We rent equipment to warehouses that need extra hands for a season, and I want a driverless pallet stacker in the fleet. Ours get hard use: people kick them, other trucks bump them, and every few months they move to a new building. So no tape or wires in the floor, and our fitters must be able to change wheels and battery with hand tools. Body panels should take a 300 N kick. We'd build 300 a year, and each may cost us €17,000 at most, sensors included.

It carries 1,400 kg at a 600 mm load centre and lifts to 1,600 mm. Loads are open 800 x 1,200 and 1,000 x 1,200 pallets and mesh cages, picked up from the short end. The tightest pallet has a 145 mm middle block with a 227 mm pocket on each side, and 100 mm free above the floor. Aisles and doors are tight: 900 mm wide, 1.9 m long and 2.35 m high at most, also with the forks up, and it should turn on the spot inside a 2.7 m circle. Keep it under 750 kg so that it can go on a tail lift.

I'd like 1.2 m/s on a clear straight and a full lift with load in 16 seconds. Floors are dry and indoors, with lips up to 10 mm and short 5% ramps. It should run ten hours on a charge at an average 450 W and top itself up at a dock; our chargers are 24 V. It has to get through ISO 3691-4, the driverless truck standard.

## Design

**What the load does to a short, light truck**

The payload weighs 13.7 kN, 600 mm behind the fork heel. A counterbalanced truck at the 750 kg limit would need its own centre of mass 1,400 × 0.6 / 750 = 1.12 m ahead of the heel. With 1,150 mm forks, only 0.75 m of length is left there. The load must therefore stand on wheels beneath it.

Legs outside the pallet would make the truck at least 1,000 + 2 × 90 = 1,180 mm wide, against 900 allowed. So the legs go into the pallet's pockets, with the forks over them. The forks are 180 mm wide and 570 mm over both. That leaves 32.5 mm at the middle block and 14.5 mm at the outside. Lowered, their tops are 88 mm above the floor, 12 mm under the pallet's boards.

Each leg is a 90 x 55 mm S355 bar, sawn, passing through the base beam and welded on both faces. Payload and truck put about 8 kN on a leg's rollers. At the toe of the root knee this gives 8,000 × 650 / 45,400 = 115 MPa.

**One mast stage under a 2.35 m door**

A two-stage mast would be lower when closed, but it needs a second pair of channels and more rollers. The door doesn't ask for it. A single stage ending at 1,870 mm lifts the forks to 1,600 mm, and leaves room for a sensor head up to 2,102 mm. Cost decides for the single stage.

The chains pull 632 mm ahead of the load centre. With carriage rollers 250 mm apart, the payload presses each with 13,734 × 632 / 250 / 2 = 17.4 kN, or about 18 kN with the carriage. The 85 mm track rollers are rated 56 kN static. They run in sawn 16MnCr5 mast channels, unhardened so that they can be welded, with preheating. The tread contact is estimated at 1,185 MPa, close to what the track can bear. Crowned rollers keep that pressure off the tread's edges.

**Doubling the stroke**

A ram that pushes the carriage directly needs over 1.5 m of stroke and as much closed length, so its head would end above 3 m. One central cylinder with a crosshead and two leaf chains needs only 764 mm. The price is double force. At 145 bar, the 55 mm plunger gives 14.5 × 2,376 × 0.93 / 2 = 16.0 kN at the carriage. Payload and an estimated 122 kg of carriage need 14.9 kN.

The bought power unit delivers 8.2 l/min, which raises the forks at 115 mm/s. The stroke of 1,512 mm takes 13 s. A check valve holds the load, and a hose-burst valve guards the line.

**Forks thin enough for the pocket**

Each fork carries 6.87 kN × 0.6 m = 4.1 kN m at its heel. A folded 6 mm skin alone has a modulus of about 11,500 mm³ and would reach its yield: 4,120,000 / 11,500 = 358 MPa. So two 20 mm spines run inside it and are deepest under the heel. A doubler and a tie carry the skin's pull through the carriage plate. The skin beside that weld is estimated at 140 MPa, to be checked with strain gauges.

**Turning about the load rollers**

The fixed rollers put the turning centre on their own line, 910 mm behind the drive. Two unsteered drive wheels in the nose would be dragged sideways there. One steered and driven wheel with ±90° of travel turns the truck on the spot, and needs only one traction drive. The bumper's corner then sweeps a radius of 1,207 mm.

- **Traction:** 2,085 kg at 2% rolling resistance needs 409 N × 0.115 m = 47 N m; 108 is rated. On a 5% ramp it is 1,432 N, or 165 N m, against a peak of 270. Ramps must stay short.
- **Steering:** with the truck's whole weight and the payload's 230 N on the wheel, scrubbing takes about 0.7 × 6,950 × 0.019 = 92 N m. The servo, its 35:1 reducer and the 95:19 gears give 190.
- **Bearings:** the wheel is rated 1,000 kg and the slewing bearing 95 kN static.

The bearing's recess and the steering motor's pilot fix the gears' centre distance. They are machined in one set-up in a loose drive plate, which six M10 screws hold on welded ledges. Welding so can't move them.

**Grip against roll**

The load rollers stand only 390 mm apart, as the pallet dictates. Two castors, 520 mm apart, steady the nose. Castors mounted rigidly would lift the drive wheel as its tyre wears, so each rides on a sprung arm preloaded to 298 N. After 2.5° it meets a firm stop. Four 1 mm shims over each castor come out one by one with tyre wear.

With 1 mm worn and no shim removed, an estimated 2,800 N stays on the drive wheel on the ramp. It then needs a friction of 1,432 / 2,800 = 0.51, which leaves little for a dusty floor.

Four 80 mm load rollers sit in tandem rockers. Shared evenly, the whole laden weight would give 5.1 kN each, against 5.9 rated. The rockers tilt 6°, or 106 × sin 6° = 11 mm from roller to roller.

**Finding its way, and stopping**

A laser scanner on the head navigates without marks in the floor, though a raised load hides part of its rear view. Two safety scanners look out through the gap between the body and a pressure-sensitive bumper. No safety scanner looks along the forks, so forks-first travel is held to 0.3 m/s. Unless the mast switch and the height encoder both read the forks below 300 mm, the truck may only creep straight, at 0.1 m/s.

Through an open mast, a hand could reach from the deck to the chains and the carriage. A 2 mm steel screen therefore closes it from the bulkhead to the top plate. It is plain in front of the chains and has 6 mm slots beside them. Nothing moves within 18 mm behind the slots, where ISO 13857 asks for 10. The slots pass about 60% of the rear warning lamp's light; whether its spot on the floor stays bright enough has to be tested.

**Made for 300 a year**

Most of the structure is laser-cut S355 plate, welded in fixtures; castings would need patterns at this volume. Side panels are folded 2 mm steel, because they get the kicks. The front cover is vacuum formed in 3 mm ABS. An injection tool for a part 720 mm wide would weigh heavily on €17,000. The form asks for draft and generous radii. Drive, hydraulics, battery and sensors are bought.

**Cables that turn and rise**

The traction leads leave the motor 477 mm above the floor and hang from a clip at 972 mm on the steering axis, so ±90° only twists them. The fork tips' sensor leads run in conduits under the skins to a junction box. From there one cable goes through an energy chain with a 48 mm bend radius.

**Assembly and service**

Chassis and mast are welded, reamed and coated. The drive plate, rockers, castors and the bench-built drive follow, then cylinder, carriage and chains, and last electrics, power unit, battery, head and cover. The battery comes out forwards and has hoist eyes. The battery covers some of the slewing bearing's screws, so it comes out first when the drive unit is changed. The drive unit leaves from below, with the truck on trestles.

**Check against the brief**

The model that follows still lacks the changes called for below under lips, ten hours and ISO 3691-4. All three hold up its release.

- 1,400 kg to 1,600 mm: height met. The lift force is 7% over an estimated need without mast friction and the ram's own weight; these have to be worked out, and the full lift tested. Mast track and fork heel to be tested.
- Pallet pocket: the forks fit, with 14.5 mm at the tightest side when the truck is centred. Whether that covers steering error and a pallet set down askew isn't shown; both have to be worked out and tested.
- Mesh cages: open. The buyer has yet to give their pocket sizes, and the heel sensors are placed for a pallet's wood; the forks' fit and the sensors' place have to be checked on a cage.
- Width 810, length 1,716, height 2,102 mm: met, also with the forks up.
- Turning circle 2.41 m: met.
- Mass: estimated at 685 kg; to be weighed.
- Speed: 1.4 m/s cover first with the forks low, met; forks first only 0.3 m/s.
- Lift in 13 s: met by pump flow.
- 5% ramps: torque met at peak; grip to be tested.
- 10 mm lips: not met. The rockers take them, but a castor goes firm after 3.5 to 7 mm, and the rest can lift the drive wheel. The castor arms need a longer swing and softer springs, to be worked out together with the roll that these allow, and to be tested.
- Ten hours: 4,608 Wh / 450 W = 10.2 h with the battery emptied. No reserve, so an aged pack falls short: a larger one has to be fitted in, and tested.
- 24 V and docking: battery and front contacts are for 24 V, but the LiFePO4 pack charges to about 29.2 V; the buyer must say whether the chargers can do so. Docking to be tested.
- No floor marks: met.
- Hand tools: met for the fasteners of wheels and battery; the 58 kg battery also needs a hoist, and the wheels a jack.
- 300 N kick: to be tested.
- Bumps by other trucks: not shown; bumper and mast have to be worked out for a truck mass and speed agreed with the buyer.
- ISO 3691-4: not met. The screen closes the mast toward the deck, but the fork side is unwatched, a risk too great to leave to the site's safety plan. A third safety scanner must watch the fork side and stop both truck and forks; where it sees past the load has to be worked out, and it adds to the cost. The rest is to be assessed.
- Roll: with a raised load, a roller lifts at an estimated 0.06 to 0.09 g. Laden curves are held to 0.3 m/s, about 0.01 g in the tightest turn. A 5% ramp taken crosswise adds 0.05 g, so a load may be raised above 300 mm only at a stacking place on level floor, marked as such in the computer's map. The safety controller then allows only 0.1 m/s, and only while the steering's home switch and encoder both read straight ahead. What bump the truck then withstands has to be tested.
- €17,000: not costed; all parts and labour, with the third scanner, must be priced before release.

design.py (build123d, millimetres) builds the pieces and their assembly, and ends with product, the parts list, where each made piece names the folder of its shop programs. Its other words: bodies: what moves as one, the first standing still; joins: how the copies of a body hold; joints: a tree, each at 0 in the pose drawn; stops: copies that meet at the end of a range; couples: gears, screws, belts and cables; rolls: how it runs on the floor; springs: their two ends; cables: drawn only; order: each copy with the way it comes from, and how far; show: about six seconds of the product at work; along: threaded on before the wire is fixed; bends: pressed aside as the other moves; carries: the load of its use; yearly: how many are made in a year; spec: the ratings, loads, sizes and flows of such a product; drives: what moves each axis; tools: tool points with their payload; unit: two parts of one bought reducer or screw. Part 1 of 5:

FILE: design.py
"""Driverless fork-over pallet stacker, 1400 kg to 1600 mm. The red cover faces -y, the forks point to +y, y = 0 is the front of the uprights."""
import functools
import math

from build123d import *


# ---- Mast and chassis
GROUND_GAP = 22
MAST_HALF, MAST_TOP = 360, 1870
UPRIGHT_DEEP, UPRIGHT_WIDE = 116, 55
UPRIGHT_WALL = 15
UPRIGHT_TAPS = [(s * 50, y) for s in (-1, 1) for y in (12, 42)]
WEB_SCREWS = [(-9, z - GROUND_GAP) for z in (956, 996)]  # they blank a fixing for accessories
BEAM_T, BULKHEAD_T, BULKHEAD_TOP = 20, 10, 1044
DRIVE_PLATE_Z, DRIVE_PLATE_T, DRIVE_PLATE_HALF, DRIVE_PLATE_FRONT = 329, 20, 315, -278
BAY_FLOOR = DRIVE_PLATE_Z + DRIVE_PLATE_T
GUSSET_X, GUSSET_T, GUSSET_FRONT, PINION_ROOM = 156, 12, -235, 42
LEDGE_T, LEDGE_X, LEDGE_FRONT, LEDGE_SCREWS = 20, 225, -262, [(200, -240), (200, -90), (290, -58)]  # the drive plate is machined by itself, and screwed to two ledges
LEDGE_COUNTERBORE, PLATE_WAY = (18, 11), (190, -55)
DUCT, DUCT_WALL, DUCT_X, DUCT_Y, DUCT_FOOT = 20, 1.5, 295, 0, 1080  # it ends 5 mm ahead of the channel's mouth, whatever the carriage's side play
FILLET, SEAM_RELIEF = 8, (3, 60)  # the chassis' and carriage's welds; beside a chain anchor's nuts the plate stands off its wall, and the seam ends at this x
DUCT_L = MAST_TOP - DUCT_FOOT - 2
MAST_SCREEN_T, MAST_SCREEN_LAP = 2, 1  # it laps the bulkhead's back, just above the connector tab
MAST_SCREEN_SLOT, MAST_SCREEN_SLOTS_X = (150, 6), 200  # the slots lie beside the chains and the crosshead
TOP_T = 15
TOP_EAR = (380, -5, 140)
ROLLER_WINDOW, ROLLER_WINDOW_X = (88, 72, 5), 298  # the upper mast rollers rise into the top plate

# ---- Legs and load rollers
FORK_X = 195
LEG_W, LEG_H = 90, 55
LEG_TOP = GROUND_GAP + LEG_H
LEG_BUTT, NOTCH_PLAY = -BEAM_T - 8, 0.25  # the legs pass through the base beam and are welded on both its faces
ROLLER_Y, ROLLER_D, ROLLER_W, TANDEM = 760, 80, 70, 53
CHEEK_T, CHEEK_Y, CHEEK_Z = 15, (540, 850), (18, 70)
ROCKER_T, ROCKER_HALF, ROCKER_H, ROCKER_SWING = 8, 94, 44, 6  # the swing takes a 10 mm step
ROCKER_GAP = 5  # between the rocker's nose and the leg
STOP_PIN_D, STOP_PIN_L, STOP_PIN_WALL, STOP_PIN_REACH = 8, 22, 1.5, 86  # a pin in each cheek stands in a notch of the nose, and stops the rocker both ways
ROCKER_NOTCH_W, ROCKER_NOTCH_DEEP, ROCKER_NOTCH_R = 26, 15, 4
LEG_END = ROLLER_Y - ROCKER_HALF - ROCKER_GAP
AXLE_D, AXLE_END, SHIM_T = 20, 16, 1
AXLE_L = ROLLER_W + 2 * (SHIM_T + ROCKER_T)
ROCKER_X = (AXLE_L - ROCKER_T) / 2
ROLLER_BEARING_W, SPACER_D, SPACER_WALL = 14, 25, 2
SPACER_L = ROLLER_W - 2 * ROLLER_BEARING_W
BUSH_OD, BUSH_L, ROLL_PIN_D, ROLL_PIN_L, ROLL_PIN_WALL = 23, 15, 4, 30, 0.8
KNEE_T = 20
BEAM_DOUBLER_T, BEAM_DOUBLER_TOP = 12, 195
PRESS, BEARING_PRESS, SLIP, PLAY, RIB = 0.04, 0.01, 0.02, 0.05, 0.4

# ---- Sprung castors
CASTOR_X, CASTOR_Y, CASTOR_D, CASTOR_H, CASTOR_TRAIL = 260, -170, 100, 135, 40
CASTOR_PLATE, CASTOR_PLATE_T, CASTOR_HOLES = (100, 85), 5, (80, 60)
CASTOR_W, CASTOR_HUB, CASTOR_BOLT, CASTOR_SHEET, CASTOR_RACE, CASTOR_RACE_H = 40, 44, 10, 5, 70, 12
CASTOR_SHIMS, CASTOR_SHIM_T = 4, 1  # as many as let the castors just touch a level floor; one comes out for each millimetre that the drive tyre wears
PIVOT_Y, PIVOT_Z = -50, 98  # low, so that a step lifts the arm
ARM_Z = CASTOR_H + CASTOR_SHIMS * CASTOR_SHIM_T
ARM_HALF, ARM_T, ARM_NOSE, ARM_REAR = 52, 12, -168, -5
ARM_HEEL, ARM_TAIL, ARM_BUMP = 100, -33, 2.5  # the arm rests on its lower stop; the wheel rises 3.5 to 7 mm, as it trails, and is then firm
LUG_T, LUG_GAP, LUG_NOSE = 12, 1, 20
LUG_OFF = ARM_HALF + CHEEK_T + LUG_GAP + LUG_T / 2
CHEEK_RELIEF = (FILLET + 1, 70)  # up to this height over the pivot the cheek stands off the base beam, and clears the lug's weld
SPRING_OD, SPRING_WIRE, SPRING_COILS, SPRING_FREE, SPRING_L = 66, 12, 4.5, 101, 100  # 298 N/mm, set to 298 N; it presses on the stop, and lightly, so that a worn drive tyre keeps its grip
SEAT_D, SEAT_H, SEAT_STEM, SEAT_STEM_L = 40, 14, 16, 7
CAP_T, CAP_RECESS, CAP_RECESS_DEEP = 8, 28.5, 3  # the adjusting screw's head stands in the recess
ADJUSTER_L, ADJUSTER_HEAD, THIN_NUT_H = 80, 10, 8

# ---- Steered drive
DRIVE_Y, WHEEL_D, WHEEL_W, WHEEL_PCD = -150, 230, 75, 76
STEER_RANGE = 90
MODULE, RING_TEETH, PINION_TEETH, GEAR_W, BACKLASH = 2.5, 95, 19, 25, 0.15
PINION_X = MODULE * (RING_TEETH + PINION_TEETH) / 2
GEAR_Z, GEAR_LAND, PINION_W = 276, 3, 40
SLEW_BORE, SLEW_SPLIT, SLEW_OD, SLEW_H = 115, 168, 220, 25
SLEW_Z = DRIVE_PLATE_Z - SLEW_H
SLEW_STEP, SLEW_SEAT = 3, SLEW_OD + PLAY  # the outer ring stands higher, in a recess of the drive plate
INNER_PCD, OUTER_PCD, PLATE_BORE = 144, 196, 172
INNER_BOLTS, MOTOR_BOLTS = (60, 120, 180, 240, 300), (30, 150, 210, 330)
COUNTERBORE, COUNTERBORE_DEEP = 15, 9
STOP_Z, STOP_LUG_Z = 269, 267  # the stop screw lies midway between the gearbox's housing and the ring gear's teeth
GEARBOX_FLANGE, RING_RELIEF = 200, 4
HOME_Z, HOME_CAM, SENSOR_GAP = 232, 120, 4
HELICAL_RATIO, BEVEL_RATIO, COUNTERSHAFT_X = 4, 6, 60
MOTOR_D, MOTOR_FLANGE_T, MOTOR_L, MOTOR_SHAFT = 120, 14, 205, 20
BRAKE_D, BRAKE_L, BRAKE_PCD = 128, 48, 112
NOSE_D, NOSE_BORE, STEER_SHAFT, STEER_COLLAR, STEER_PCD = 60, 60.05, 22, 28, 90
KEY_W, KEY_L, PINION_KEY_L, KEY_SHAFT, KEY_HUB = 6, 20, 36, 3.5, 2.8  # DIN 6885 A
KEYWAY_W = KEY_W + PLAY  # D10
PINION_WASHER = (9, 28, 3)  # DIN 440 M8: it laps the pinion by 3 mm all round, and clamps it against the shaft's collar

# ---- Carriage and forks
FORK_L, FORK_W, FORK_H, FORK_TOP, FORK_T, FORK_BEND = 1150, 180, 60, 88, 6, 8
FORK_WALLS, FORK_RELIEF, FORK_TAPER, FORK_TIP = 950, 6, 1010, 35
FORK_LOW = FORK_TOP - FORK_H
LIFT = 1600 - FORK_TOP  # here the limit switch cuts the pump
RUN_ON, BUFFER_GIVE = 10, 6  # the carriage coasts to the buffers, and these give before the ram ends
LIFT_END = LIFT + RUN_ON + BUFFER_GIVE
LOAD_CENTRE, PAYLOAD = 600, 1400
BACK_Y, BACK_T, BACK_HALF, BACK_TOP = 130, 15, 295, 540
HEEL = BACK_Y + BACK_T
SPINE_T, SPINE_TOP, SPINE_FRONT, SPINE_END = 20, 334, 20, 995
HEEL_LOW, HEEL_DEEPENED = 20, (300, 500)  # the spines are deepest under the heel
DOUBLER_T, DOUBLER_Y, DOUBLER_TOP, WELD_LAND = 15, (80, 520), 200, 6
HEEL_TIE_Y, KNEE_NOTCH = 80, (32, 114)
SPINE_NECK = FORK_TOP - FORK_T - FORK_BEND
SPINE_OFF = FORK_W / 2 - FORK_T - SPINE_T / 2
INNER_SPINE_X, OUTER_SPINE_X = FORK_X - SPINE_OFF, FORK_X + SPINE_OFF
BUFFER_D, BUFFER_H, BUFFER_AT = 30, 20, (220, 90)
TIE_T, TIE_TOP = 12, MAST_TOP - BUFFER_H - LIFT - RUN_ON
STUB_Z, STUB_SPIGOT, STUB_COLLAR, STUB_JOURNAL, STUB_SEAT, STUB_L = (65, 315), 45, 56, 45, 26, 62.5
TRACK_ROLLER_D, TRACK_ROLLER_W, TRACK_ROLLER_TREAD, TRACK_ROLLER_CROWN = 85, 32, 30, 1500  # NUTR45; the crown keeps the load off the tread's edges when the channel twists
PAD_D, PAD_T, PAD_STEM, PAD_STEM_L, PAD_RECESS = 32, 5, 20, 12, 4
PAD_SHIMS = 2  # none to four under each pad, to leave 0.5 mm to the web of the welded mast
SHOE_T, SHOE_H, SHOE_NOSE, SHOE_BEND = FORK_T, 40, 1138, 15
CONDUIT_D, CONDUIT_WALL, CONDUIT_L, CONDUIT_X = 10, 1.5, 850, INNER_SPINE_X + 17
HEEL_SENSOR, SENSOR_NUT_T = (165, 116), 4  # it faces the wood of an EN 13698-1 pallet, on the floor or lifted
JUNCTION_AT, JUNCTION_EARS = (195, 290), 104
CROSSING, CROSSING_WALL, CROSSING_Z, CROSSING_HALF, CROSSING_SLOT = BACK_T, 1.5, 215, 145, 182  # the left fork's leads cross in a tube that lies flush in the carriage plate
FORK_CABLE = 6
ENERGY_W, ENERGY_R, ENERGY_Y, ENERGY_BEND_Z = 16, 48, 30, 245  # the energy chain hangs between bulkhead and carriage; its bend rises with the ram
ENERGY_MOVING_X = OUTER_SPINE_X - (SPINE_T + ENERGY_W) / 2
ENERGY_FIXED_X = ENERGY_MOVING_X - 2 * ENERGY_R
CONNECTOR_L, CONNECTOR_WALL, CONNECTOR_HOLES = 28, 2.5, 14
CONNECTOR_Z = (1028, 264)  # the chain's fixed and moving ends
SLOW_ABOVE = 300  # with the forks higher than this, the outer spine has left the mast switch
MAST_SWITCH_Z = HEEL_LOW + 8 + SLOW_ABOVE - FORK_TOP
CLIP_W, CLIP_WALL, CLIP_REACH = 12, 1.5, 8  # nylon P-clips

# ---- Lift cylinder and chains
RAM_Y, BARREL_D, BORE_D, ROD_D, BARREL_TOP = 66, 76, 65, 55, 930
STROKE = LIFT_END / 2
FOOT_T, FOOT_SPIGOT, FOOT_REAR = 25, 40, 106
BARREL_Z = GROUND_GAP + FOOT_T
PORT_Z = 590
COLLAR_Z, COLLAR_T, COLLAR_HALF = 829, 20, 145
CROSSHEAD_Z, CROSSHEAD_D, CROSSHEAD_FLAT, ROD_SPIGOT, ROD_SPIGOT_L = 975, 60, 25, 25, 32
CHAIN_X, CHAIN_D = 85, 15  # BL534 leaf chain to ISO 4347, laced 3 x 4: 65 pitches of 15.875, with an inner link at each end
SHEAVE_D, SHEAVE_FLANGE, SHEAVE_W, SHEAVE_GROOVE, SHEAVE_ROOT = 80, 104, 34, 22, 1
CHAIN_R = (SHEAVE_D + CHAIN_D) / 2
SHEAVE_BEARING = (30, 62, 23.8)  # 3206
GUARD_R, GUARD_HALF, GUARD_WING, GUARD_ANGLE = 58, 104, 38, 45  # 3 mm over the chains, which lie 12 mm deep in the sheaves
GUARD_POSTS, POST_D, POST_L = 70, 12, 30
CHAIN_LUG_Z, CHAIN_LUG_T, CHAIN_LUG_FRONT, CHAIN_LUG_INNER = 73, 20, 82, 36
ANCHOR_D, ANCHOR_HEAD, ANCHOR_STUD, ANCHOR_PIN, ANCHOR_COTTER = 28, 35, 80, 27.5, -75  # the head ends short of the next link
ANCHOR_SLOT, ANCHOR_SLOTS, ANCHOR_SLOT_DEEP = 5.1, (-3.7, 3.7), 17  # for the two pairs of plates of the end link
ANCHOR_RISE = 55  # from the underside of its lug to the anchor's head; each anchor takes up 16 mm of chain
NUT_H = 14.8
WIRE_ENCODER_AT, WIRE_ENCODER_EARS, WIRE_Y, WIRE_END = (-208, 245), 80, 62, 14

# ---- Front cover, side panels and deck
BODY_HALF, COVER_BACK, COVER_FOOT, COVER_TOP = 360, -25, 152, 1050
COVER_WALL = 3
DRAFT, TOP_SLOPE = 3, 7
NOSE = [(-360, 100), (-330, 660), (-215, 1100)]
CREASE = (330, -158, 825)
FACET_YAW, FACET_LEAN, SHOULDER_LEAN = 28, 19, 42
NOSE_R, CREASE_R, CORNER_R, BROW_R = 700, 80, 32, 16
POCKET_X, POCKET_BACK, POCKET_TOP, POCKET_R, POCKET_LIP = (-235, 65), -286, 380, 25, 10
SIDE_EDGE = [(0, 930, 500), (-105, 620, 900), (-260, 375, 100), (-260, 100)]  # along the cheek from the cover's back, height, radius
DECK_OPENING = [(312, -15), (312, -44, 10), (30, -192, 20)]
COVER_SCREWS = [(-218, 470), (-102, 690), (-31, 900)]
FRONT_SCREW = (110, 183)
SLEEVE_D, SLEEVE_BORE, SLEEVE_FLANGE, SLEEVE_FLANGE_T = 12, 8, 16, 1  # the bore lets the cover grow and shrink
PANEL_SCREWS = [(-75, 339), (-244, 213)]
PANEL_T, PANEL_BEND, PANEL_FLANGE = 2, 2, (320, 365, 1035)
PANEL_EDGE = [(3, COVER_FOOT), (-272, COVER_FOOT, 5), (-272, 410, 60), (-150, 625, 300), (-50, 890, 300), (-11, 1020)]
FLANGE_SCREW_X, FLANGE_SCREW_Z = 332, (400, 700, 1000)
TAB_W, TAB_T = 30, 6
PANEL_BLOCK_X, PANEL_BLOCK_T = (325, 345), 15
SCREEN_AT, SCREEN_BEZEL, SCREEN_GLASS, SCREEN_BODY, SCREEN_DEEP = (122, 108), (240, 160), (225, 144), (230, 150), 32  # a 10.1 inch panel shows 217 x 136
STIRRUP_W, STIRRUP_HALF, STIRRUP_HOLES = 100, 80, 75
DECK_T, DECK_FLANGE, DECK_SCREW_X, DECK_SCREW_Z = 3, (315, 1012), (-258, -150, 150, 258), 1022
DECK_EDGE = [(340, 4), (340, -15), (320, -33), (40, -183)]
KEY_AT, STICK_AT, RESET_AT, HANDSET_AT = (-292, -12), (-226, -23), (-172, -25), (172, -22)
BUTTON_HOLE = 22.3
HANDSET, STAND_H, STAND_W, STAND_TOP, STAND_FOOT = (160, 60, 70), 40, 34, 40, 66
STAND_T, STAND_HOLES = 4, (44, 112)

# ---- Skirt and bumper
RIM_Z, RIM_H, RIM_T, RIM_FRONT, RIM_R = 110, 40, 6, -364, 42
SILL_T = 8
SILL_TOP = RIM_Z + RIM_H
BUMPER_Z, BUMPER_HALF, BUMPER_FRONT, BUMPER_R = 47, 376, -392, 146
BUMPER_H, BUMPER_T, BUMPER_END, BUMPER_END_R, BUMPER_SCREWS = 30, 8, 252, 24, (268, 290)
COUNTERSINK, BUMPER_WAY = 13.5, 8.5
STRIP_T, STRIP_H, STRIP_END = 25, 36, -55
SCANNER_AT, SCANNER_HOLES = (288, -300), 46
CONTACT_AT, CONTACT_HOLES = (-105, -328), 112
SILL_WAYS = [(105, -305), (185, -295), (145, -300), (-240, -300)]
SILL_CLIPS, SILL_CLIP_Y, SCANNER_LEAD = (-190, -65, 60), -348, 6  # the left scanner's lead is clipped under the sill, 70 mm outside the gearbox's sweep

# ---- Sensor head
HOOD_HALF, HOOD_FRONT, HOOD_REAR, HOOD_TOP, HOOD_T, HOOD_BEND = 305, -105, 120, 2040, 2, 16
HOOD_KNEE, HOOD_LEAN = 1972, 27
HEAD_FLOOR, HOOD_FOOT = MAST_TOP + TOP_T, MAST_TOP + 1
HOOD_SCREW_X, HOOD_SCREW_Z = (-250, 250), MAST_TOP + 8
WINDOW, WINDOW_UP, WINDOW_HOLES = (166, 36), 35, 190
HATCH, HATCH_OPENING, HATCH_HOLES, HATCH_Z = (420, 130, 10), (360, 100, 10), (396, 80), 1958
BROW_HALF, BROW_Z, BROW_DEEP = 205, (1900, 1966), 16
POD, POD_AT, POD_R, POD_EDGE, POD_WALL, POD_DRAFT = (172, 108, 52), (-5, 1948), 28, 12, 2.5, 2
POD_HOLES, POD_SPACER, ANTENNA_HOLES = 120, 40, 30
LIDAR_Y, LIDAR_D, LIDAR_H = -15, 64, 62
LIDAR_PCD = 46
CAMERA, CAMERA_TILT, CAMERA_X, CAMERA_KNEE = (110, 36, 34), 25, 10, -116
BRACKET_T = 3
LAMP, LAMP_TILT, LAMP_DROP = (96, 66, 66), 20, 88
LAMPS = [(-92, -62, 0), (-212, -52, 180)]
YOKE_W, YOKE_HOLES = 36, 56
COMPUTER, COMPUTER_Y, COMPUTER_HOLES = (190, 120, 55), 30, (206, 90)
LIMIT_AT, LIMIT_DROP = (90, 90), MAST_TOP - SPINE_TOP - LIFT  # the switch looks sideways at an inner spine
LIMIT_W, LIMIT_HOLES, LIMIT_FOOT = 52, 34, -24
HEAD_WAYS = [(10, -48), (-125, -4), (-212, -86), (DUCT_X - 2, DUCT_Y), (20, 101)]

# ---- Battery, power unit and electrics
BATTERY_X, BATTERY_Y, BATTERY_H, BATTERY_STEP = (-335, -90), (-255, -18), 351, (-135, 100)
BATTERY_BOLTS, BATTERY_FOOT_Y = (-300, -130), -266
BATTERY_TOP = BAY_FLOOR + BATTERY_H + BATTERY_STEP[1]
BATTERY_EYES, BATTERY_HANDLE = (115, -122), (130, 34, 210)  # hoist eyes over its centre of mass
CLAMP_X, CLAMP_W, CLAMP_HOLES, CLAMP_UP, CLAMP_OUT = -215, 120, 80, 22, -42
PUMP_X, PUMP_Y, MANIFOLD_Z, PUMP_BOLTS = 272, -90, (570, 632), (240, 288)
PANEL_X, PANEL_Z, MOUNT_T = (-82, 312), (638, 1006), 6
MOUNT_Y = -BULKHEAD_T - MOUNT_T
MOUNT_SCREWS = [(-70, 728), (-70, 890), (190, 890), (290, 760)]
# centre (x, z), case (wide, high, deep), screw holes apart (across, up)
FUSE = ((-28, 672), (84, 36, 42), (0, 48))
CONTACTOR = ((76, 672), (60, 52, 42), (72, 0))
BRANCH_FUSES = ((30, 724), (90, 30, 30), (104, 0))
CONVERTER = ((160, 682), (56, 64, 34), (0, 76))
TRACTION_DRIVE = ((15, 808), (140, 100, 50), (120, 112))
STEERING_DRIVE = ((155, 808), (76, 100, 40), (56, 112))
SAFETY_CONTROLLER = ((65, 950), (220, 70, 45), (232, 0))
EAR_T = 3
BOARD_AT, BOARD, BOARD_HOLES, BOARD_T, STANDOFF = (256, 890), (100, 80), (90, 70), 1.6, 8
BOARD_INLET, BOARD_ENABLE, BOARD_OUTLETS = 10, -13, (-30, 0)  # plugs on its left and lower edges
HORN = ((-160, 920), (70, 70, 30), (84, 0))
BUNDLE_D, BUNDLE_Z, ARM_FOOT_Z, ARM_FOOT_HOLES = 18, 972, 891, (-42, -26)  # the traction leads hang from a clip over the steering axis
HARNESS_WAY, FORK_WAY, ENCODER_WAY = (293, 982), (216, 970), (-125, 982)
HARNESS_HOLE, BAY_HOLE, HEAD_HOLE, DECK_HOLE, GLAND = 32, 22, 16, 12, 20

CLEAR = {3: 3.4, 4: 4.5, 5: 5.5, 6: 6.6, 8: 9, 10: 11, 16: 17}
PITCH = {3: 0.5, 4: 0.7, 5: 0.8, 6: 1, 8: 1.25, 10: 1.5, 16: 2, 18: 1, 20: 1.5, 22: 1.5}
TAP_DRILL = {3: 2.5, 4: 3.3, 5: 4.2, 6: 5, 8: 6.8, 10: 8.5, 16: 14, 18: 17, 20: 18.5}
CLINCH_HOLE = 8.7
SIDES = (-1, 1)
UP = (Align.CENTER, Align.CENTER, Align.MIN)
DOWN = (Align.CENTER, Align.CENTER, Align.MAX)
FLIP = Rot(180, 0, 0)


# ======== Drawing aids
def sin(a): return math.sin(math.radians(a))
def cos(a): return math.cos(math.radians(a))
def tan(a): return math.tan(math.radians(a))
def polar(d, angles): return [(d / 2 * cos(a), d / 2 * sin(a)) for a in angles]
def grid(across, up): return sorted({(i * across / 2, j * up / 2) for i in SIDES for j in SIDES})
def shifted(at, points): return [(at[0] + x, at[1] + y) for x, y in points]
def both_sides(points): return [*points, *[(-p[0], *p[1:]) for p in reversed(points)]]
def front(y): return Plane.XZ.offset(-y).location  # x and z as drawn, the thickness toward -y
def edgewise(x, t): return Plane.YZ.offset(x - t / 2).location  # y and z as drawn, the thickness about x
def facing(at, way): return Plane(at, z_dir=way).location  # local +z along way


def outline(corners):
    """A flat face through corners (x, y) or (x, y, radius)."""
    area = sum(a[0] * b[1] - b[0] * a[1] for a, b in zip(corners, [*corners[1:], corners[0]]))
    with BuildSketch(mode=Mode.PRIVATE) as face:
        Polygon(*[c[:2] for c in corners[::1 if area > 0 else -1]], align=None)
        for x, y, radius in (c for c in corners if len(c) > 2 and c[2]):
            fillet(face.vertices().sort_by_distance((x, y, 0))[0], radius)
    return face.sketch


def strip(path, t, inner):
    """The section of sheet or bar t thick, bent along the middle line path; inner: one radius, or one for each bend."""
    points = [Vector(*p) for p in path]
    ways = [(b - a).normalized() for a, b in zip(points, points[1:])]
    radii = inner if isinstance(inner, list) else [inner] * (len(path) - 2)
    left, right = [], []
    for point, a, b, radius in zip(points, [ways[0], *ways], [*ways, ways[-1]], [0, *radii, 0]):
        mitre = Vector(-a.Y - b.Y, a.X + b.X) * (t / 2 / (1 + a.dot(b)))
        turns_left = a.cross(b).Z > 0
        left.append(((point + mitre).X, (point + mitre).Y, radius and radius + t * (not turns_left)))
        right.append(((point - mitre).X, (point - mitre).Y, radius and radius + t * turns_left))
    return outline(left + right[::-1])


def holes(d, points):
    """Round holes in the sketch that is being drawn."""
    with Locations(*points):
        Circle(d / 2, mode=Mode.SUBTRACT)


def bore(d, depth, *mouths):
    """Flat-ended holes in the part that is being built; each mouth's +z points out of the metal."""
    with Locations(*mouths):
        Cylinder(d / 2, depth, align=DOWN, mode=Mode.SUBTRACT)


def blind_thread(d, depth, *mouths):
    """Tapped to depth, drilled three pitches further, with the drill's point."""
    core, floor = TAP_DRILL[d], depth + 3 * PITCH[d]
    bore(d, depth, *mouths)
    bore(core, floor, *mouths)
    with Locations(*[m * Pos(0, 0, -floor) for m in mouths]):
        Cone(0, core / 2, core / 2 / tan(59), align=DOWN, mode=Mode.SUBTRACT)


def turn(profile):
    """Adds a solid of revolution about z through (diameter, z)."""
    revolve(Plane.XZ * outline([(d / 2, *rest) for d, *rest in profile]), Axis.Z)


def groove(d, rim, ends):
    """Cuts a groove about z to diameter d, from the diameter rim."""
    revolve(Plane.XZ * outline([(d / 2, ends[0]), (rim / 2, ends[0]), (rim / 2, ends[1]), (d / 2, ends[1])]), Axis.Z, mode=Mode.SUBTRACT)


def block(xs, ys, zs, mode=Mode.ADD):
    with Locations((min(xs), min(ys), min(zs))):
        Box(abs(xs[1] - xs[0]), abs(ys[1] - ys[0]), abs(zs[1] - zs[0]), align=Align.MIN, mode=mode)


def stud(d, length, *feet, mode=Mode.ADD):
    with Locations(*feet):
        Cylinder(d / 2, length, align=UP, mode=mode)


def creases(part, test):
    """The sharp edges of part that pass the test."""
    found = []
    for edge in filter(test, part.edges()):
        faces = [f for f in part.faces() if any(edge.is_same(e) for e in f.edges())]
        if len(faces) == 2 and faces[0].normal_at(edge @ 0.5).get_angle(faces[1].normal_at(edge @ 0.5)) > 1:
            found.append(edge)
    return found


def gear_outline(teeth):
    """Involute teeth, 20 degrees, with the first tooth on +x."""
    pitch = MODULE * teeth / 2
    base, root, tip = pitch * cos(20), pitch - 1.25 * MODULE, pitch + MODULE
    involute = lambda r: math.tan(math.acos(min(base / r, 1))) - math.acos(min(base / r, 1))
    half = lambda r: math.degrees((math.pi * MODULE / 2 - BACKLASH) / (2 * pitch) + involute(pitch) - involute(r))
    at = lambda r, a: (r * cos(a), r * sin(a))
    low = max(base, root)
    radii, edges = [low, (low + tip) / 2, tip], []
    for a in (360 * k / teeth for k in range(teeth)):
        rising, falling = [at(r, a - half(r)) for r in radii], [at(r, a + half(r)) for r in radii[::-1]]
        edges += [Edge.make_three_point_arc(*rising), Edge.make_three_point_arc(rising[-1], at(tip, a), falling[0]), Edge.make_three_point_arc(*falling)]
        after = a + 360 / teeth
        floor = [at(root, a + half(low)), at(root, a + 180 / teeth), at(root, after - half(low))]
        edges.append(Edge.make_three_point_arc(*floor))
        if low > root:
            edges += [Edge.make_line(falling[-1], floor[0]), Edge.make_line(floor[-1], at(low, after - half(low)))]
    return Face(Wire(edges))


def cheek(side, inset):
    """The drafted side of the body, inset from the cover's outside: x runs along it, y up, z outward."""
    return Plane((side * BODY_HALF, COVER_BACK, 0), x_dir=(sin(DRAFT), side * cos(DRAFT), 0), z_dir=(side * cos(DRAFT), -sin(DRAFT), 0)).offset(-inset)


def on_cheek(side, inset, along, z):
    return cheek(side, inset).location * Pos(side * along, z)


def cheek_x(y, inset):
    return BODY_HALF - inset / cos(DRAFT) + (y - COVER_BACK) * tan(DRAFT)


def roof(inset):
    return Plane((0, COVER_BACK, COVER_TOP), x_dir=(1, 0, 0), z_dir=(0, -sin(TOP_SLOPE), cos(TOP_SLOPE))).offset(-inset)


PANEL_INSET = COVER_WALL + PANEL_T
DECK = roof(COVER_WALL).location
FACET = Plane((-CREASE[0], *CREASE[1:]), x_dir=(cos(FACET_YAW), -sin(FACET_YAW), 0), z_dir=(-sin(FACET_YAW) * cos(FACET_LEAN), -cos(FACET_YAW) * cos(FACET_LEAN), sin(FACET_LEAN)))
SCREEN = FACET.location * Pos(*SCREEN_AT)
NOSE_LEAN = math.degrees(math.atan2(NOSE[1][0] - NOSE[0][0], NOSE[1][1] - NOSE[0][1]))
FRONT_FIXING = Plane((FRONT_SCREW[0], NOSE[0][0] + (FRONT_SCREW[1] - NOSE[0][1]) * tan(NOSE_LEAN), FRONT_SCREW[1]), x_dir=(1, 0, 0), z_dir=(0, -cos(NOSE_LEAN), sin(NOSE_LEAN))).location
OUTER_BOLTS = polar(OUTER_PCD, [22.5 + 45 * k for k in range(8)])
STEER_BOLTS = polar(STEER_PCD, (45, 135, 225, 315))
BRAKE_BOLTS = polar(BRAKE_PCD, (90, 210, 330))
WHEEL_BOLTS = polar(WHEEL_PCD, range(0, 360, 72))
TOP_BOLTS = [(s * (MAST_HALF - y), UPRIGHT_DEEP / 2 + x) for s in SIDES for x, y in UPRIGHT_TAPS]
BUFFERS = [(s * BUFFER_AT[0], BUFFER_AT[1]) for s in SIDES]
LEDGE_BOLTS = both_sides(LEDGE_SCREWS)
CLAMP_SCREWS = [CLAMP_X + s * CLAMP_HOLES / 2 for s in SIDES]
MOUNTED = [FUSE, CONTACTOR, BRANCH_FUSES, CONVERTER, TRACTION_DRIVE, STEERING_DRIVE, SAFETY_CONTROLLER]
def clip_screw(d): return d / 2 + CLIP_REACH  # from the axis of a P-clip's cable
def ears(unit): return shifted(unit[0], grid(*unit[2]))


# ======== Chassis and mast
def make_base_beam():
    with BuildPart() as beam:
        with BuildSketch():
            add(outline(both_sides([(MAST_HALF, GROUND_GAP), (MAST_HALF, SILL_TOP), (MAST_HALF - 7, SILL_TOP), (MAST_HALF - 7, BAY_FLOOR)])))
            with Locations(*[(s * FORK_X, LEG_TOP) for s in SIDES]):
                Rectangle(LEG_W + 2 * NOTCH_PLAY, LEG_H, align=(Align.CENTER, Align.MAX), mode=Mode.SUBTRACT)
            holes(CLEAR[8], [(s * x, BUMPER_Z) for s in SIDES for x in BUMPER_SCREWS])
            holes(16, [(0, STOP_Z)])
            holes(18, [(OUTER_SPINE_X, MAST_SWITCH_Z)])
            holes(4, shifted(WIRE_ENCODER_AT, grid(WIRE_ENCODER_EARS, 0)))
        extrude(amount=BEAM_T)
    return beam.part


def make_bulkhead():
    with BuildPart() as bulkhead:
        with BuildSketch():
            add(outline(both_sides([(MAST_HALF - 5, BAY_FLOOR), (MAST_HALF - 5, BULKHEAD_TOP, 5)])))
            holes(40, [(0, PORT_Z)])
            holes(HARNESS_HOLE, [HARNESS_WAY])
            holes(GLAND, [FORK_WAY])
            holes(BAY_HOLE, [ENCODER_WAY])
            holes(CLEAR[10], [(x, sum(MANIFOLD_Z) / 2) for x in PUMP_BOLTS])
            holes(6, [(s * FLANGE_SCREW_X, z) for s in SIDES for z in FLANGE_SCREW_Z])
            holes(6, [*MOUNT_SCREWS, *[(x, DECK_SCREW_Z) for x in DECK_SCREW_X], *[(x, BATTERY_TOP + CLAMP_UP) for x in CLAMP_SCREWS]])
            holes(4, ears(HORN))
        extrude(amount=BULKHEAD_T)
    return bulkhead.part


def make_drive_plate():
    """Its rear edge lies against the base beam."""
    with BuildPart() as plate:
        with BuildSketch():
            add(outline(both_sides([(DRIVE_PLATE_HALF, DRIVE_PLATE_FRONT, 10), (DRIVE_PLATE_HALF, -BEAM_T)])))
            holes(PLATE_BORE, [(0, DRIVE_Y)])
            holes(NOSE_BORE, [(PINION_X, DRIVE_Y)])
            holes(CLEAR[8], shifted((0, DRIVE_Y), OUTER_BOLTS))
            holes(CLEAR[10], LEDGE_BOLTS)
            holes(6, [*shifted((PINION_X, DRIVE_Y), STEER_BOLTS), *[(x, BATTERY_FOOT_Y) for x in BATTERY_BOLTS]])
            holes(16, [(s * CASTOR_X, CASTOR_Y) for s in SIDES])
            holes(BAY_HOLE, [PLATE_WAY])
        extrude(amount=DRIVE_PLATE_T)
        bore(COUNTERBORE, COUNTERBORE_DEEP, *[Pos(x, y, DRIVE_PLATE_T) for x, y in shifted((0, DRIVE_Y), OUTER_BOLTS)])
        bore(*LEDGE_COUNTERBORE, *[Pos(x, y, DRIVE_PLATE_T) for x, y in LEDGE_BOLTS])
        bore(SLEW_SEAT, SLEW_STEP, Pos(0, DRIVE_Y) * FLIP)
    return plate.part


def make_panel_block():
    """Reaches forward from the base beam, beside the drive plate, to the side panel's upper screw."""
    screw, half = on_cheek(1, PANEL_INSET, *PANEL_SCREWS[0]).position, TAB_W / 2
    inner, outer, lean = *PANEL_BLOCK_X, half * tan(DRAFT)
    with BuildPart() as part:
        with BuildSketch():
            add(outline([(inner, -BEAM_T), (inner, screw.Y - half, 5), (screw.X - lean, screw.Y - half), (screw.X + lean, screw.Y + half), (outer, screw.Y + 2 * half), (outer, -BEAM_T)]))
        extrude(amount=PANEL_BLOCK_T)
        blind_thread(6, 12, facing((screw.X, screw.Y, PANEL_BLOCK_T / 2), (cos(DRAFT), -sin(DRAFT), 0)))
    return part.part


def make_drive_ledge():
    """Welded from below to a gusset and the base beam, level with the gusset's top; its notch clears the steering motor's nose."""
    gusset, cope = GUSSET_X + GUSSET_T / 2, FILLET + 2
    near, far, notch = DRIVE_Y - PINION_ROOM, DRIVE_Y + PINION_ROOM, PINION_X + PINION_ROOM
    with BuildPart() as ledge:
        with BuildSketch():
            add(outline([(gusset + cope, -BEAM_T), (DRIVE_PLATE_HALF, -BEAM_T), (DRIVE_PLATE_HALF, -80, 10), (LEDGE_X, -110, 20), (LEDGE_X, LEDGE_FRONT, 10), (gusset, LEDGE_FRONT),
                         (gusset, near), (notch, near, 15), (notch, far, 15), (gusset, far), (gusset, -BEAM_T - cope)]))
            holes(10, LEDGE_SCREWS)
            holes(BAY_HOLE, [PLATE_WAY])  # the right ledge passes the mast switch's lead
        extrude(amount=LEDGE_T)
    return ledge.part


def make_gusset():
    toe, low, high = BUMPER_FRONT + BUMPER_T / 2, BUMPER_Z - BUMPER_H / 2, BUMPER_Z + BUMPER_H / 2
    near, far = DRIVE_Y - PINION_ROOM, DRIVE_Y + PINION_ROOM
    with BuildPart() as gusset:
        with BuildSketch():
            add(outline([(-BEAM_T, LEG_TOP), (LEG_BUTT, LEG_TOP), (LEG_BUTT, GROUND_GAP + 4), (toe, low), (toe, high), (GUSSET_FRONT, high, 15), (GUSSET_FRONT, 270, 30), (DRIVE_PLATE_FRONT + 10, DRIVE_PLATE_Z - 10),
                         (DRIVE_PLATE_FRONT + 10, DRIVE_PLATE_Z), (near, DRIVE_PLATE_Z), (near, 250, 20), (far, 250, 20), (far, DRIVE_PLATE_Z), (-BEAM_T, DRIVE_PLATE_Z)]))  # the notch clears the pinion
            holes(18, [(DRIVE_Y, HOME_Z)])  # the right gusset holds the steering's home switch
        extrude(amount=GUSSET_T)
        blind_thread(6, 16, facing((toe, BUMPER_Z, GUSSET_T / 2), (-1, 0, 0)))
    return gusset.part


WEB_SEATS = [facing((x, 0, z), (0, -1, 0)) for x, z in WEB_SCREWS]
def make_upright():
    length = MAST_TOP - GROUND_GAP
    with BuildPart() as upright:
        with BuildSketch():
            Rectangle(UPRIGHT_DEEP, UPRIGHT_WIDE, align=(Align.CENTER, Align.MIN))
            with Locations((0, UPRIGHT_WALL)):
                Rectangle(UPRIGHT_DEEP - 2 * UPRIGHT_WALL, UPRIGHT_WIDE, align=(Align.CENTER, Align.MIN), mode=Mode.SUBTRACT)
        extrude(amount=length)
        blind_thread(8, 18, *[Pos(x, y, length) for x, y in UPRIGHT_TAPS])
        bore(6, UPRIGHT_WALL, *WEB_SEATS)
    return upright.part


def square_tube(side, wall, long):
    with BuildPart() as tube:
        with BuildSketch():
            Rectangle(side, side)
            Rectangle(side - 2 * wall, side - 2 * wall, mode=Mode.SUBTRACT)
        extrude(amount=long)
    return tube.part


def make_cable_duct(): return square_tube(DUCT, DUCT_WALL, DUCT_L)  # stitch welded on its front only, away from the rollers


def make_mast_screen():
    """Closes the mast above the bulkhead, from the left upright to the cable duct; the duct's leads fill the gap under it."""
    left, right, low, high = UPRIGHT_WIDE - MAST_HALF, DUCT_X - DUCT / 2, BULKHEAD_TOP - MAST_SCREEN_LAP, MAST_TOP - 2
    with BuildPart() as screen:
        with BuildSketch():
            add(outline([(left, low), (right, low), (right, high), (left, high)]))
            with Locations(*[(s * MAST_SCREEN_SLOTS_X, (low + high) / 2) for s in SIDES]):
                with GridLocations(10, 160, 16, 5):
                    SlotOverall(*MAST_SCREEN_SLOT, rotation=90, mode=Mode.SUBTRACT)  # upright, so that the rear lamp shines through
        extrude(amount=MAST_SCREEN_T)
    return screen.part


def make_leg():
    with BuildPart() as leg:
        with BuildSketch():
            Rectangle(LEG_W, LEG_H)
        extrude(amount=LEG_END - LEG_BUTT)
    return leg.part


def make_leg_knee():
    with BuildPart() as knee:
        with BuildSketch():
            add(outline([(0, 0), (110, 0), (110, 3), (45, 25, 70), (15, 125), (0, 125)]))  # its toe runs out into the leg, and is ground
        extrude(amount=KNEE_T)
    return knee.part


def make_beam_doubler():
    """Lies on the base beam, and carries the leg's moment across to the upright."""
    knee, leg, upright = FORK_X + KNEE_T / 2, FORK_X + LEG_W / 2, MAST_HALF - UPRIGHT_WIDE
    with BuildPart() as doubler:
        with BuildSketch():
            add(outline([(leg, GROUND_GAP), (upright, GROUND_GAP), (upright, BEAM_DOUBLER_TOP), (knee, BEAM_DOUBLER_TOP), (knee, LEG_TOP), (leg, LEG_TOP)]))
            holes(CLEAR[8], [(x, BUMPER_Z) for x in BUMPER_SCREWS])
        extrude(amount=BEAM_DOUBLER_T)
    return doubler.part


def make_leg_cheek():
    (start, end), (low, high) = CHEEK_Y, CHEEK_Z
    with BuildPart() as plate:
        with BuildSketch():
            add(outline([(start, low + 10), (LEG_END, low + 10, 20), (LEG_END + 30, low, 20), (end - 25, low, 10), (end, low + 14, 8), (end, high, 15), (start, high)]))
            holes(BUSH_OD, [(ROLLER_Y, ROLLER_D / 2)])
            holes(STOP_PIN_D, [(ROLLER_Y - STOP_PIN_REACH, ROLLER_D / 2)])
        extrude(amount=CHEEK_T)
    return plate.part


def make_rocker_plate():
    with BuildPart() as plate:
        with BuildSketch():
            add(outline([(-ROCKER_HALF, -ROCKER_H / 2), (TANDEM + 22, -ROCKER_H / 2, 15), (TANDEM + 22, ROCKER_H / 2, 15), (-ROCKER_HALF, ROCKER_H / 2)]))
            with Locations((-ROCKER_HALF, 0)):
                RectangleRounded(2 * ROCKER_NOTCH_DEEP, ROCKER_NOTCH_W, ROCKER_NOTCH_R, mode=Mode.SUBTRACT)
            holes(AXLE_D, [(0, 0)])
            holes(AXLE_END, [(-TANDEM, 0), (TANDEM, 0)])
        extrude(amount=ROCKER_T)
        bore(ROLL_PIN_D, ROCKER_H, facing((0, ROCKER_H / 2, ROCKER_T / 2), (0, 1, 0)))
    return plate.part


PIN_LEAD = 1
def pin(d, length, cross_holes):
    with BuildPart() as part:
        Cylinder(d / 2, length)
        chamfer(part.edges().filter_by(GeomType.CIRCLE), PIN_LEAD)
        bore(ROLL_PIN_D, d, *[facing((d / 2, 0, z), (1, 0, 0)) for z in cross_holes])
    return part.part


ROCKER_PIN, CASTOR_PIN = (AXLE_D - PLAY, LEG_W + 2 * CHEEK_T, (-ROCKER_X, ROCKER_X)), (AXLE_D - PLAY, 2 * LUG_OFF + LUG_T, (LUG_OFF,))
def make_rocker_pin(): return pin(*ROCKER_PIN)
def make_castor_pin(): return pin(*CASTOR_PIN)
def make_roller_spacer(): return ring(SPACER_D - 2 * SPACER_WALL, SPACER_D, SPACER_L)


ROLLER_AXLE, AXLE_SPIGOT = (AXLE_D - SLIP, AXLE_L), (AXLE_END - SLIP, ROCKER_T)  # g6: a rocker comes apart by hand
def make_roller_axle():
    (d, length), (end, step) = ROLLER_AXLE, AXLE_SPIGOT
    half = [(end - 2 * PIN_LEAD, length / 2), (end, length / 2 - PIN_LEAD), (end, length / 2 - step), (d - PIN_LEAD, length / 2 - step), (d, length / 2 - step - PIN_LEAD / 2)]
    with BuildPart() as axle:
        turn([(0, length / 2), *half, *[(across, -z) for across, z in half[::-1]], (0, -length / 2)])
    return axle.part


def make_cylinder_foot():
    inside = FORK_X - LEG_W / 2
    with BuildPart() as foot:
        with BuildSketch():
            add(outline(both_sides([(inside, 0), (inside, 60), (100, 60, 15), (55, FOOT_REAR, 15)])))
            holes(FOOT_SPIGOT + 0.5, [(0, RAM_Y)])
        extrude(amount=FOOT_T)
        bore(6, FOOT_REAR - RAM_Y, facing((0, FOOT_REAR, FOOT_T / 2), (0, 1, 0)))
    return foot.part


def make_cylinder_collar():
    """Welded to the bulkhead on both sides of each anchor; the nuts sit on bare plate between the seams."""
    off, seam = SEAM_RELIEF
    outer = 2 * CHAIN_X - seam
    with BuildPart() as collar:
        with BuildSketch():
            add(outline(both_sides([(seam, 0), (seam + off, off), (outer - off, off), (outer, 0), (COLLAR_HALF, 0), (COLLAR_HALF, 12), (outer, 44, 10), (54, 44, 10), (54, RAM_Y + 54, 52)])))
            holes(BARREL_D + 0.6, [(0, RAM_Y)])
            with Locations((0, RAM_Y - 35)):
                RectangleRounded(34, 30, 4, mode=Mode.SUBTRACT)  # lets the port boss through
            holes(CLEAR[16], [(s * CHAIN_X, RAM_Y - CHAIN_R) for s in SIDES])
        extrude(amount=COLLAR_T)
    return collar.part


def make_top_plate():
    half, ear = HOOD_HALF + 1, TOP_EAR
    near, far = HOOD_FRONT + HOOD_T, HOOD_REAR - HOOD_T
    with BuildPart() as plate:
        with BuildSketch():
            add(outline(both_sides([(half, near), (half, ear[1], 10), (ear[0], ear[1], 10), (ear[0], ear[2], 10), (half, ear[2], 5), (half, far)])))
            holes(CLEAR[8], TOP_BOLTS)
            holes(HEAD_HOLE, HEAD_WAYS)
            with Locations(*[(s * ROLLER_WINDOW_X, UPRIGHT_DEEP / 2) for s in SIDES]):
                RectangleRounded(*ROLLER_WINDOW, mode=Mode.SUBTRACT)
            holes(6, shifted((LIMIT_AT[0] + LIMIT_FOOT, LIMIT_AT[1]), grid(0, LIMIT_HOLES)))
            holes(8, BUFFERS)
            holes(CLEAR[6], [p for x, y, _ in LAMPS for p in shifted((x, y), grid(YOKE_HOLES, 0))])
            holes(6, shifted((CAMERA_X, CAMERA_KNEE + 36), grid(YOKE_HOLES, 0)))
            holes(4, shifted((0, COMPUTER_Y), grid(*COMPUTER_HOLES)))
        extrude(amount=TOP_T)
        blind_thread(6, 11, *[facing((x, y, HOOD_SCREW_Z - MAST_TOP), (0, way, 0)) for x in HOOD_SCREW_X for y, way in ((near, -1), (far, 1))])
    return plate.part


# ======== Castor suspension
def make_castor_lug():
    """About the pivot."""
    beam, nose = -BEAM_T - PIVOT_Y, LUG_NOSE
    with BuildPart() as lug:
        with BuildSketch():
            add(outline([(beam, -10), (beam, 60), (nose - 8, nose, 10), (-nose, nose, 12), (-nose, -nose, 12), (nose - 8, -nose, 10)]))
            holes(AXLE_D, [(0, 0)])
        extrude(amount=LUG_T)
        bore(ROLL_PIN_D, 2 * nose, facing((0, nose, LUG_T / 2), (0, 1, 0)))
    return lug.part


def make_castor_arm():
    """The floor between two cheeks, about the castor's axis."""
    castor = CASTOR_Y - PIVOT_Y
    with BuildPart() as arm:
        with BuildSketch():
            add(outline(both_sides([(ARM_HALF, ARM_NOSE - castor), (ARM_HALF, ARM_REAR - castor)])))
            holes(8, grid(*CASTOR_HOLES))
            holes(SEAT_STEM, [(0, 0)])
        extrude(amount=ARM_T)
    return arm.part


def make_castor_cheek():
    """About the pivot. Its heel lies flat on the base beam at the top of the swing, its tail on the leg's end at rest."""
    heel = lambda z: ((-BEAM_T - PIVOT_Y) / cos(ARM_BUMP) - z * tan(ARM_BUMP), z)
    tail = lambda z: (LEG_BUTT - PIVOT_Y, z)
    low, high = ARM_Z - PIVOT_Z - WELD_LAND, ARM_Z - PIVOT_Z + ARM_T + 12
    off, top = CHEEK_RELIEF
    with BuildPart() as plate:
        with BuildSketch():
            add(outline([tail(ARM_TAIL), tail(-15), (heel(top)[0] - off, top, 8), heel(ARM_HEEL - 20), heel(ARM_HEEL), (-15, ARM_HEEL, 10), (-45, high + 10, 30), (ARM_NOSE, high, 8), (ARM_NOSE, low), (-55, low, 25), (-22, -18, 20), (5, ARM_TAIL, 10)]))
            holes(BUSH_OD, [(0, 0)])
        extrude(amount=CHEEK_T)
    return plate.part


def make_castor_shim():
    with BuildPart() as shim:
        with BuildSketch():
            RectangleRounded(*CASTOR_PLATE, 10)
            holes(CLEAR[8], grid(*CASTOR_HOLES))
        extrude(amount=CASTOR_SHIM_T)
    return shim.part


SEAT_BELOW = [(SEAT_STEM - 1, -SEAT_STEM_L), (SEAT_STEM + PRESS, 0.52 - SEAT_STEM_L), (SEAT_STEM + PRESS, 0), (SEAT_D, 0)]
SEAT_ABOVE = [(SEAT_D - 6, SEAT_H), (SEAT_D, SEAT_H - 3)]
def make_spring_seat():
    with BuildPart() as seat:
        turn([(0, -SEAT_STEM_L), *SEAT_BELOW, *SEAT_ABOVE[::-1], (0, SEAT_H)])
    return seat.part


CAP_SPIGOT = [(d, -z) for d, z in [*SEAT_ABOVE, (SEAT_D, 0), (SPRING_OD, 0)]]
CAP_HOLLOW = [(CAP_RECESS, CAP_T), (CAP_RECESS, CAP_T - CAP_RECESS_DEEP)]
def make_spring_cap():
    """From the spring's upper end."""
    with BuildPart() as cap:
        turn([(0, -SEAT_H), *CAP_SPIGOT, (SPRING_OD, CAP_T), *CAP_HOLLOW, (0, CAP_T - CAP_RECESS_DEEP)])
    return cap.part


def make_castor_spring():  # a coil with closed ends, drawn as the tube that it fills
    with BuildPart() as spring:
        Cylinder(SPRING_OD / 2, SPRING_L, align=UP)
        Cylinder(SPRING_OD / 2 - SPRING_WIRE, SPRING_L, align=UP, mode=Mode.SUBTRACT)
    return spring.part


# ======== Steering gears
RING_H, RING_LAND, RING_BORE, RING_LEAD = GEAR_W + GEAR_LAND, SLEW_SPLIT - 2, SLEW_BORE + PLAY, 1
def make_ring_gear():
    with BuildPart() as gear:
        extrude(Pos(0, 0, RING_RELIEF) * gear_outline(RING_TEETH), GEAR_W - RING_RELIEF, dir=(0, 0, 1))  # the teeth pass over the stop screw
        Cylinder(GEARBOX_FLANGE / 2, RING_RELIEF, align=UP)
        Cylinder(RING_LAND / 2, RING_H, align=UP)  # bears on the inner ring only
        bore(RING_BORE, RING_H, Pos(0, 0, RING_H))
        chamfer(gear.edges().filter_by(GeomType.CIRCLE).filter_by(lambda e: abs(2 * e.radius - RING_BORE) < 0.01), RING_LEAD)
        bore(CLEAR[8], RING_H, *[Pos(x, y, RING_H) for x, y in polar(INNER_PCD, INNER_BOLTS)])
    return gear.part


def make_steering_pinion():
    with BuildPart() as pinion:
        extrude(gear_outline(PINION_TEETH), PINION_W, dir=(0, 0, 1))
        bore(STEER_SHAFT, PINION_W, Pos(0, 0, PINION_W))
        block((0, STEER_SHAFT / 2 + KEY_HUB), (-KEYWAY_W / 2, KEYWAY_W / 2), (0, PINION_W), Mode.SUBTRACT)
    return pinion.part


# ======== Carriage and forks
UNDER_FORK = FORK_TOP - FORK_T

SPINE_BLADE = [(HEEL_DEEPENED[0], HEEL_LOW), (HEEL_DEEPENED[1], FORK_LOW), (HEEL + SPINE_END - 85, FORK_LOW), (HEEL + SPINE_END, FORK_LOW + 14), (HEEL + SPINE_END, SPINE_NECK), (BACK_Y, SPINE_NECK)]
def make_outer_spine():
    """The fork's backbone and the carriage's cheek in one."""
    with BuildPart() as spine:
        with BuildSketch():
            add(outline([(SPINE_FRONT, HEEL_LOW, 20), *SPINE_BLADE, (BACK_Y, SPINE_TOP), (UPRIGHT_DEEP / 2, SPINE_TOP), (SPINE_FRONT, STUB_Z[1])]))
            with Locations((UPRIGHT_DEEP / 2, STUB_Z[1])):
                Circle(UPRIGHT_DEEP / 2 - SPINE_FRONT)
            holes(STUB_SPIGOT + 0.3, [(UPRIGHT_DEEP / 2, z) for z in STUB_Z])
            holes(4, shifted((ENERGY_Y, CONNECTOR_Z[1]), grid(0, CONNECTOR_HOLES)))  # the right spine holds the energy chain
        extrude(amount=SPINE_T)
    return spine.part


def make_inner_spine():
    with BuildPart() as spine:
        with BuildSketch():
            add(outline([(50, 54, 10), (70, 54, 10), (96, HEEL_LOW, 20), *SPINE_BLADE, (BACK_Y, SPINE_TOP), (50, SPINE_TOP)]))
        extrude(amount=SPINE_T)
    return spine.part


def make_heel_doubler():
    """Lies on the outer spine and under the fork's skin, and takes the skin's pull on through the carriage plate."""
    (near, far), low = DOUBLER_Y, HEEL_LOW + WELD_LAND
    with BuildPart() as doubler:
        with BuildSketch():
            add(outline([(near, low, 15), (HEEL_DEEPENED[0], low), (far - 70, low + WELD_LAND, 40), (far, UNDER_FORK - 12), (far, UNDER_FORK), (BACK_Y, UNDER_FORK), (BACK_Y, DOUBLER_TOP), (near + 25, DOUBLER_TOP, 10), (near, DOUBLER_TOP - 60, 40)]))
        extrude(amount=DOUBLER_T)
    return doubler.part


def make_heel_tie():
    """Carries the fork's skin on behind the carriage plate, from the inner spine to the doubler; the leg's knee enters its notch."""
    inner = SPINE_T / 2 - SPINE_OFF
    outer, (wide, deep) = -inner - DOUBLER_T, KNEE_NOTCH
    with BuildPart() as tie:
        with BuildSketch():
            add(outline([(inner, HEEL_TIE_Y), (-wide / 2, HEEL_TIE_Y), (-wide / 2, deep, 6), (wide / 2, deep, 6), (wide / 2, HEEL_TIE_Y), (outer, HEEL_TIE_Y), (outer, BACK_Y), (inner, BACK_Y)]))
        extrude(amount=TIE_T)
    return tie.part


def make_carriage_plate():
    inner, outer, under = INNER_SPINE_X - SPINE_T / 2, OUTER_SPINE_X + SPINE_T / 2, UNDER_FORK
    with BuildPart() as plate:
        with BuildSketch():
            add(outline(both_sides([(inner - 30, 60, 10), (inner - 16, HEEL_LOW), (inner, HEEL_LOW), (inner, SPINE_NECK), (inner + SPINE_T, SPINE_NECK), (inner + SPINE_T, under), (outer - SPINE_T, under),
                                    (outer - SPINE_T, SPINE_NECK), (outer, SPINE_NECK), (outer, HEEL_LOW), (BACK_HALF, HEEL_LOW), (BACK_HALF, BACK_TOP, 30)])))
            with Locations((0, 440)):
                with GridLocations(185, 0, 3, 1):
                    RectangleRounded(150, 120, 20, mode=Mode.SUBTRACT)
            with Locations((0, CROSSING_Z - CROSSING / 2)):
                RectangleRounded(2 * CROSSING_SLOT, CROSSING + 2 * NOTCH_PLAY, 6, align=(Align.CENTER, Align.MIN), mode=Mode.SUBTRACT)
            holes(18, [(s * HEEL_SENSOR[0], HEEL_SENSOR[1]) for s in SIDES])
            holes(4, shifted(JUNCTION_AT, grid(JUNCTION_EARS, 0)))
        extrude(amount=BACK_T)
    return plate.part


def make_cross_conduit(): return square_tube(CROSSING, CROSSING_WALL, 2 * CROSSING_HALF)


def make_connector_tab():
    """Stands on the bulkhead's back, and holds the energy chain's fixed end; about the middle of its connector."""
    half, reach = CONNECTOR_L / 2, ENERGY_W / 2 + 2
    with BuildPart() as part:
        with BuildSketch():
            add(outline([(-ENERGY_Y, -half - 20), (reach, -half, 3), (reach, half, 3), (-ENERGY_Y, half)]))
            holes(4, grid(0, CONNECTOR_HOLES))
        extrude(amount=TAB_T)
    return part.part


def make_carriage_tie():
    with BuildPart() as tie:
        with BuildSketch():
            Rectangle(2 * SPINE_OFF - SPINE_T, BACK_Y - 50)
            holes(4, [(WIRE_ENCODER_AT[0] + FORK_X, WIRE_Y - (BACK_Y + 50) / 2)])  # the left tie holds the draw wire
        extrude(amount=TIE_T)
    return tie.part


def make_chain_lug():
    """Welded to the inner spine, and to the carriage plate inboard of the anchor's nuts, which so sit on bare plate; its slant passes the cylinder's collar."""
    (off, seam), spine, cope = SEAM_RELIEF, INNER_SPINE_X - SPINE_T / 2, FILLET + 2
    with BuildPart() as lug:
        with BuildSketch():
            add(outline([(seam + 6, CHAIN_LUG_FRONT, 8), (spine, CHAIN_LUG_FRONT), (spine, BACK_Y - cope), (spine - cope + off, BACK_Y - off), (seam + off, BACK_Y - off), (seam, BACK_Y),
                         (CHAIN_LUG_INNER, BACK_Y), (CHAIN_LUG_INNER, BACK_Y - cope)]))
            holes(CLEAR[16], [(CHAIN_X, RAM_Y + CHAIN_R)])
        extrude(amount=CHAIN_LUG_T)
    return lug.part
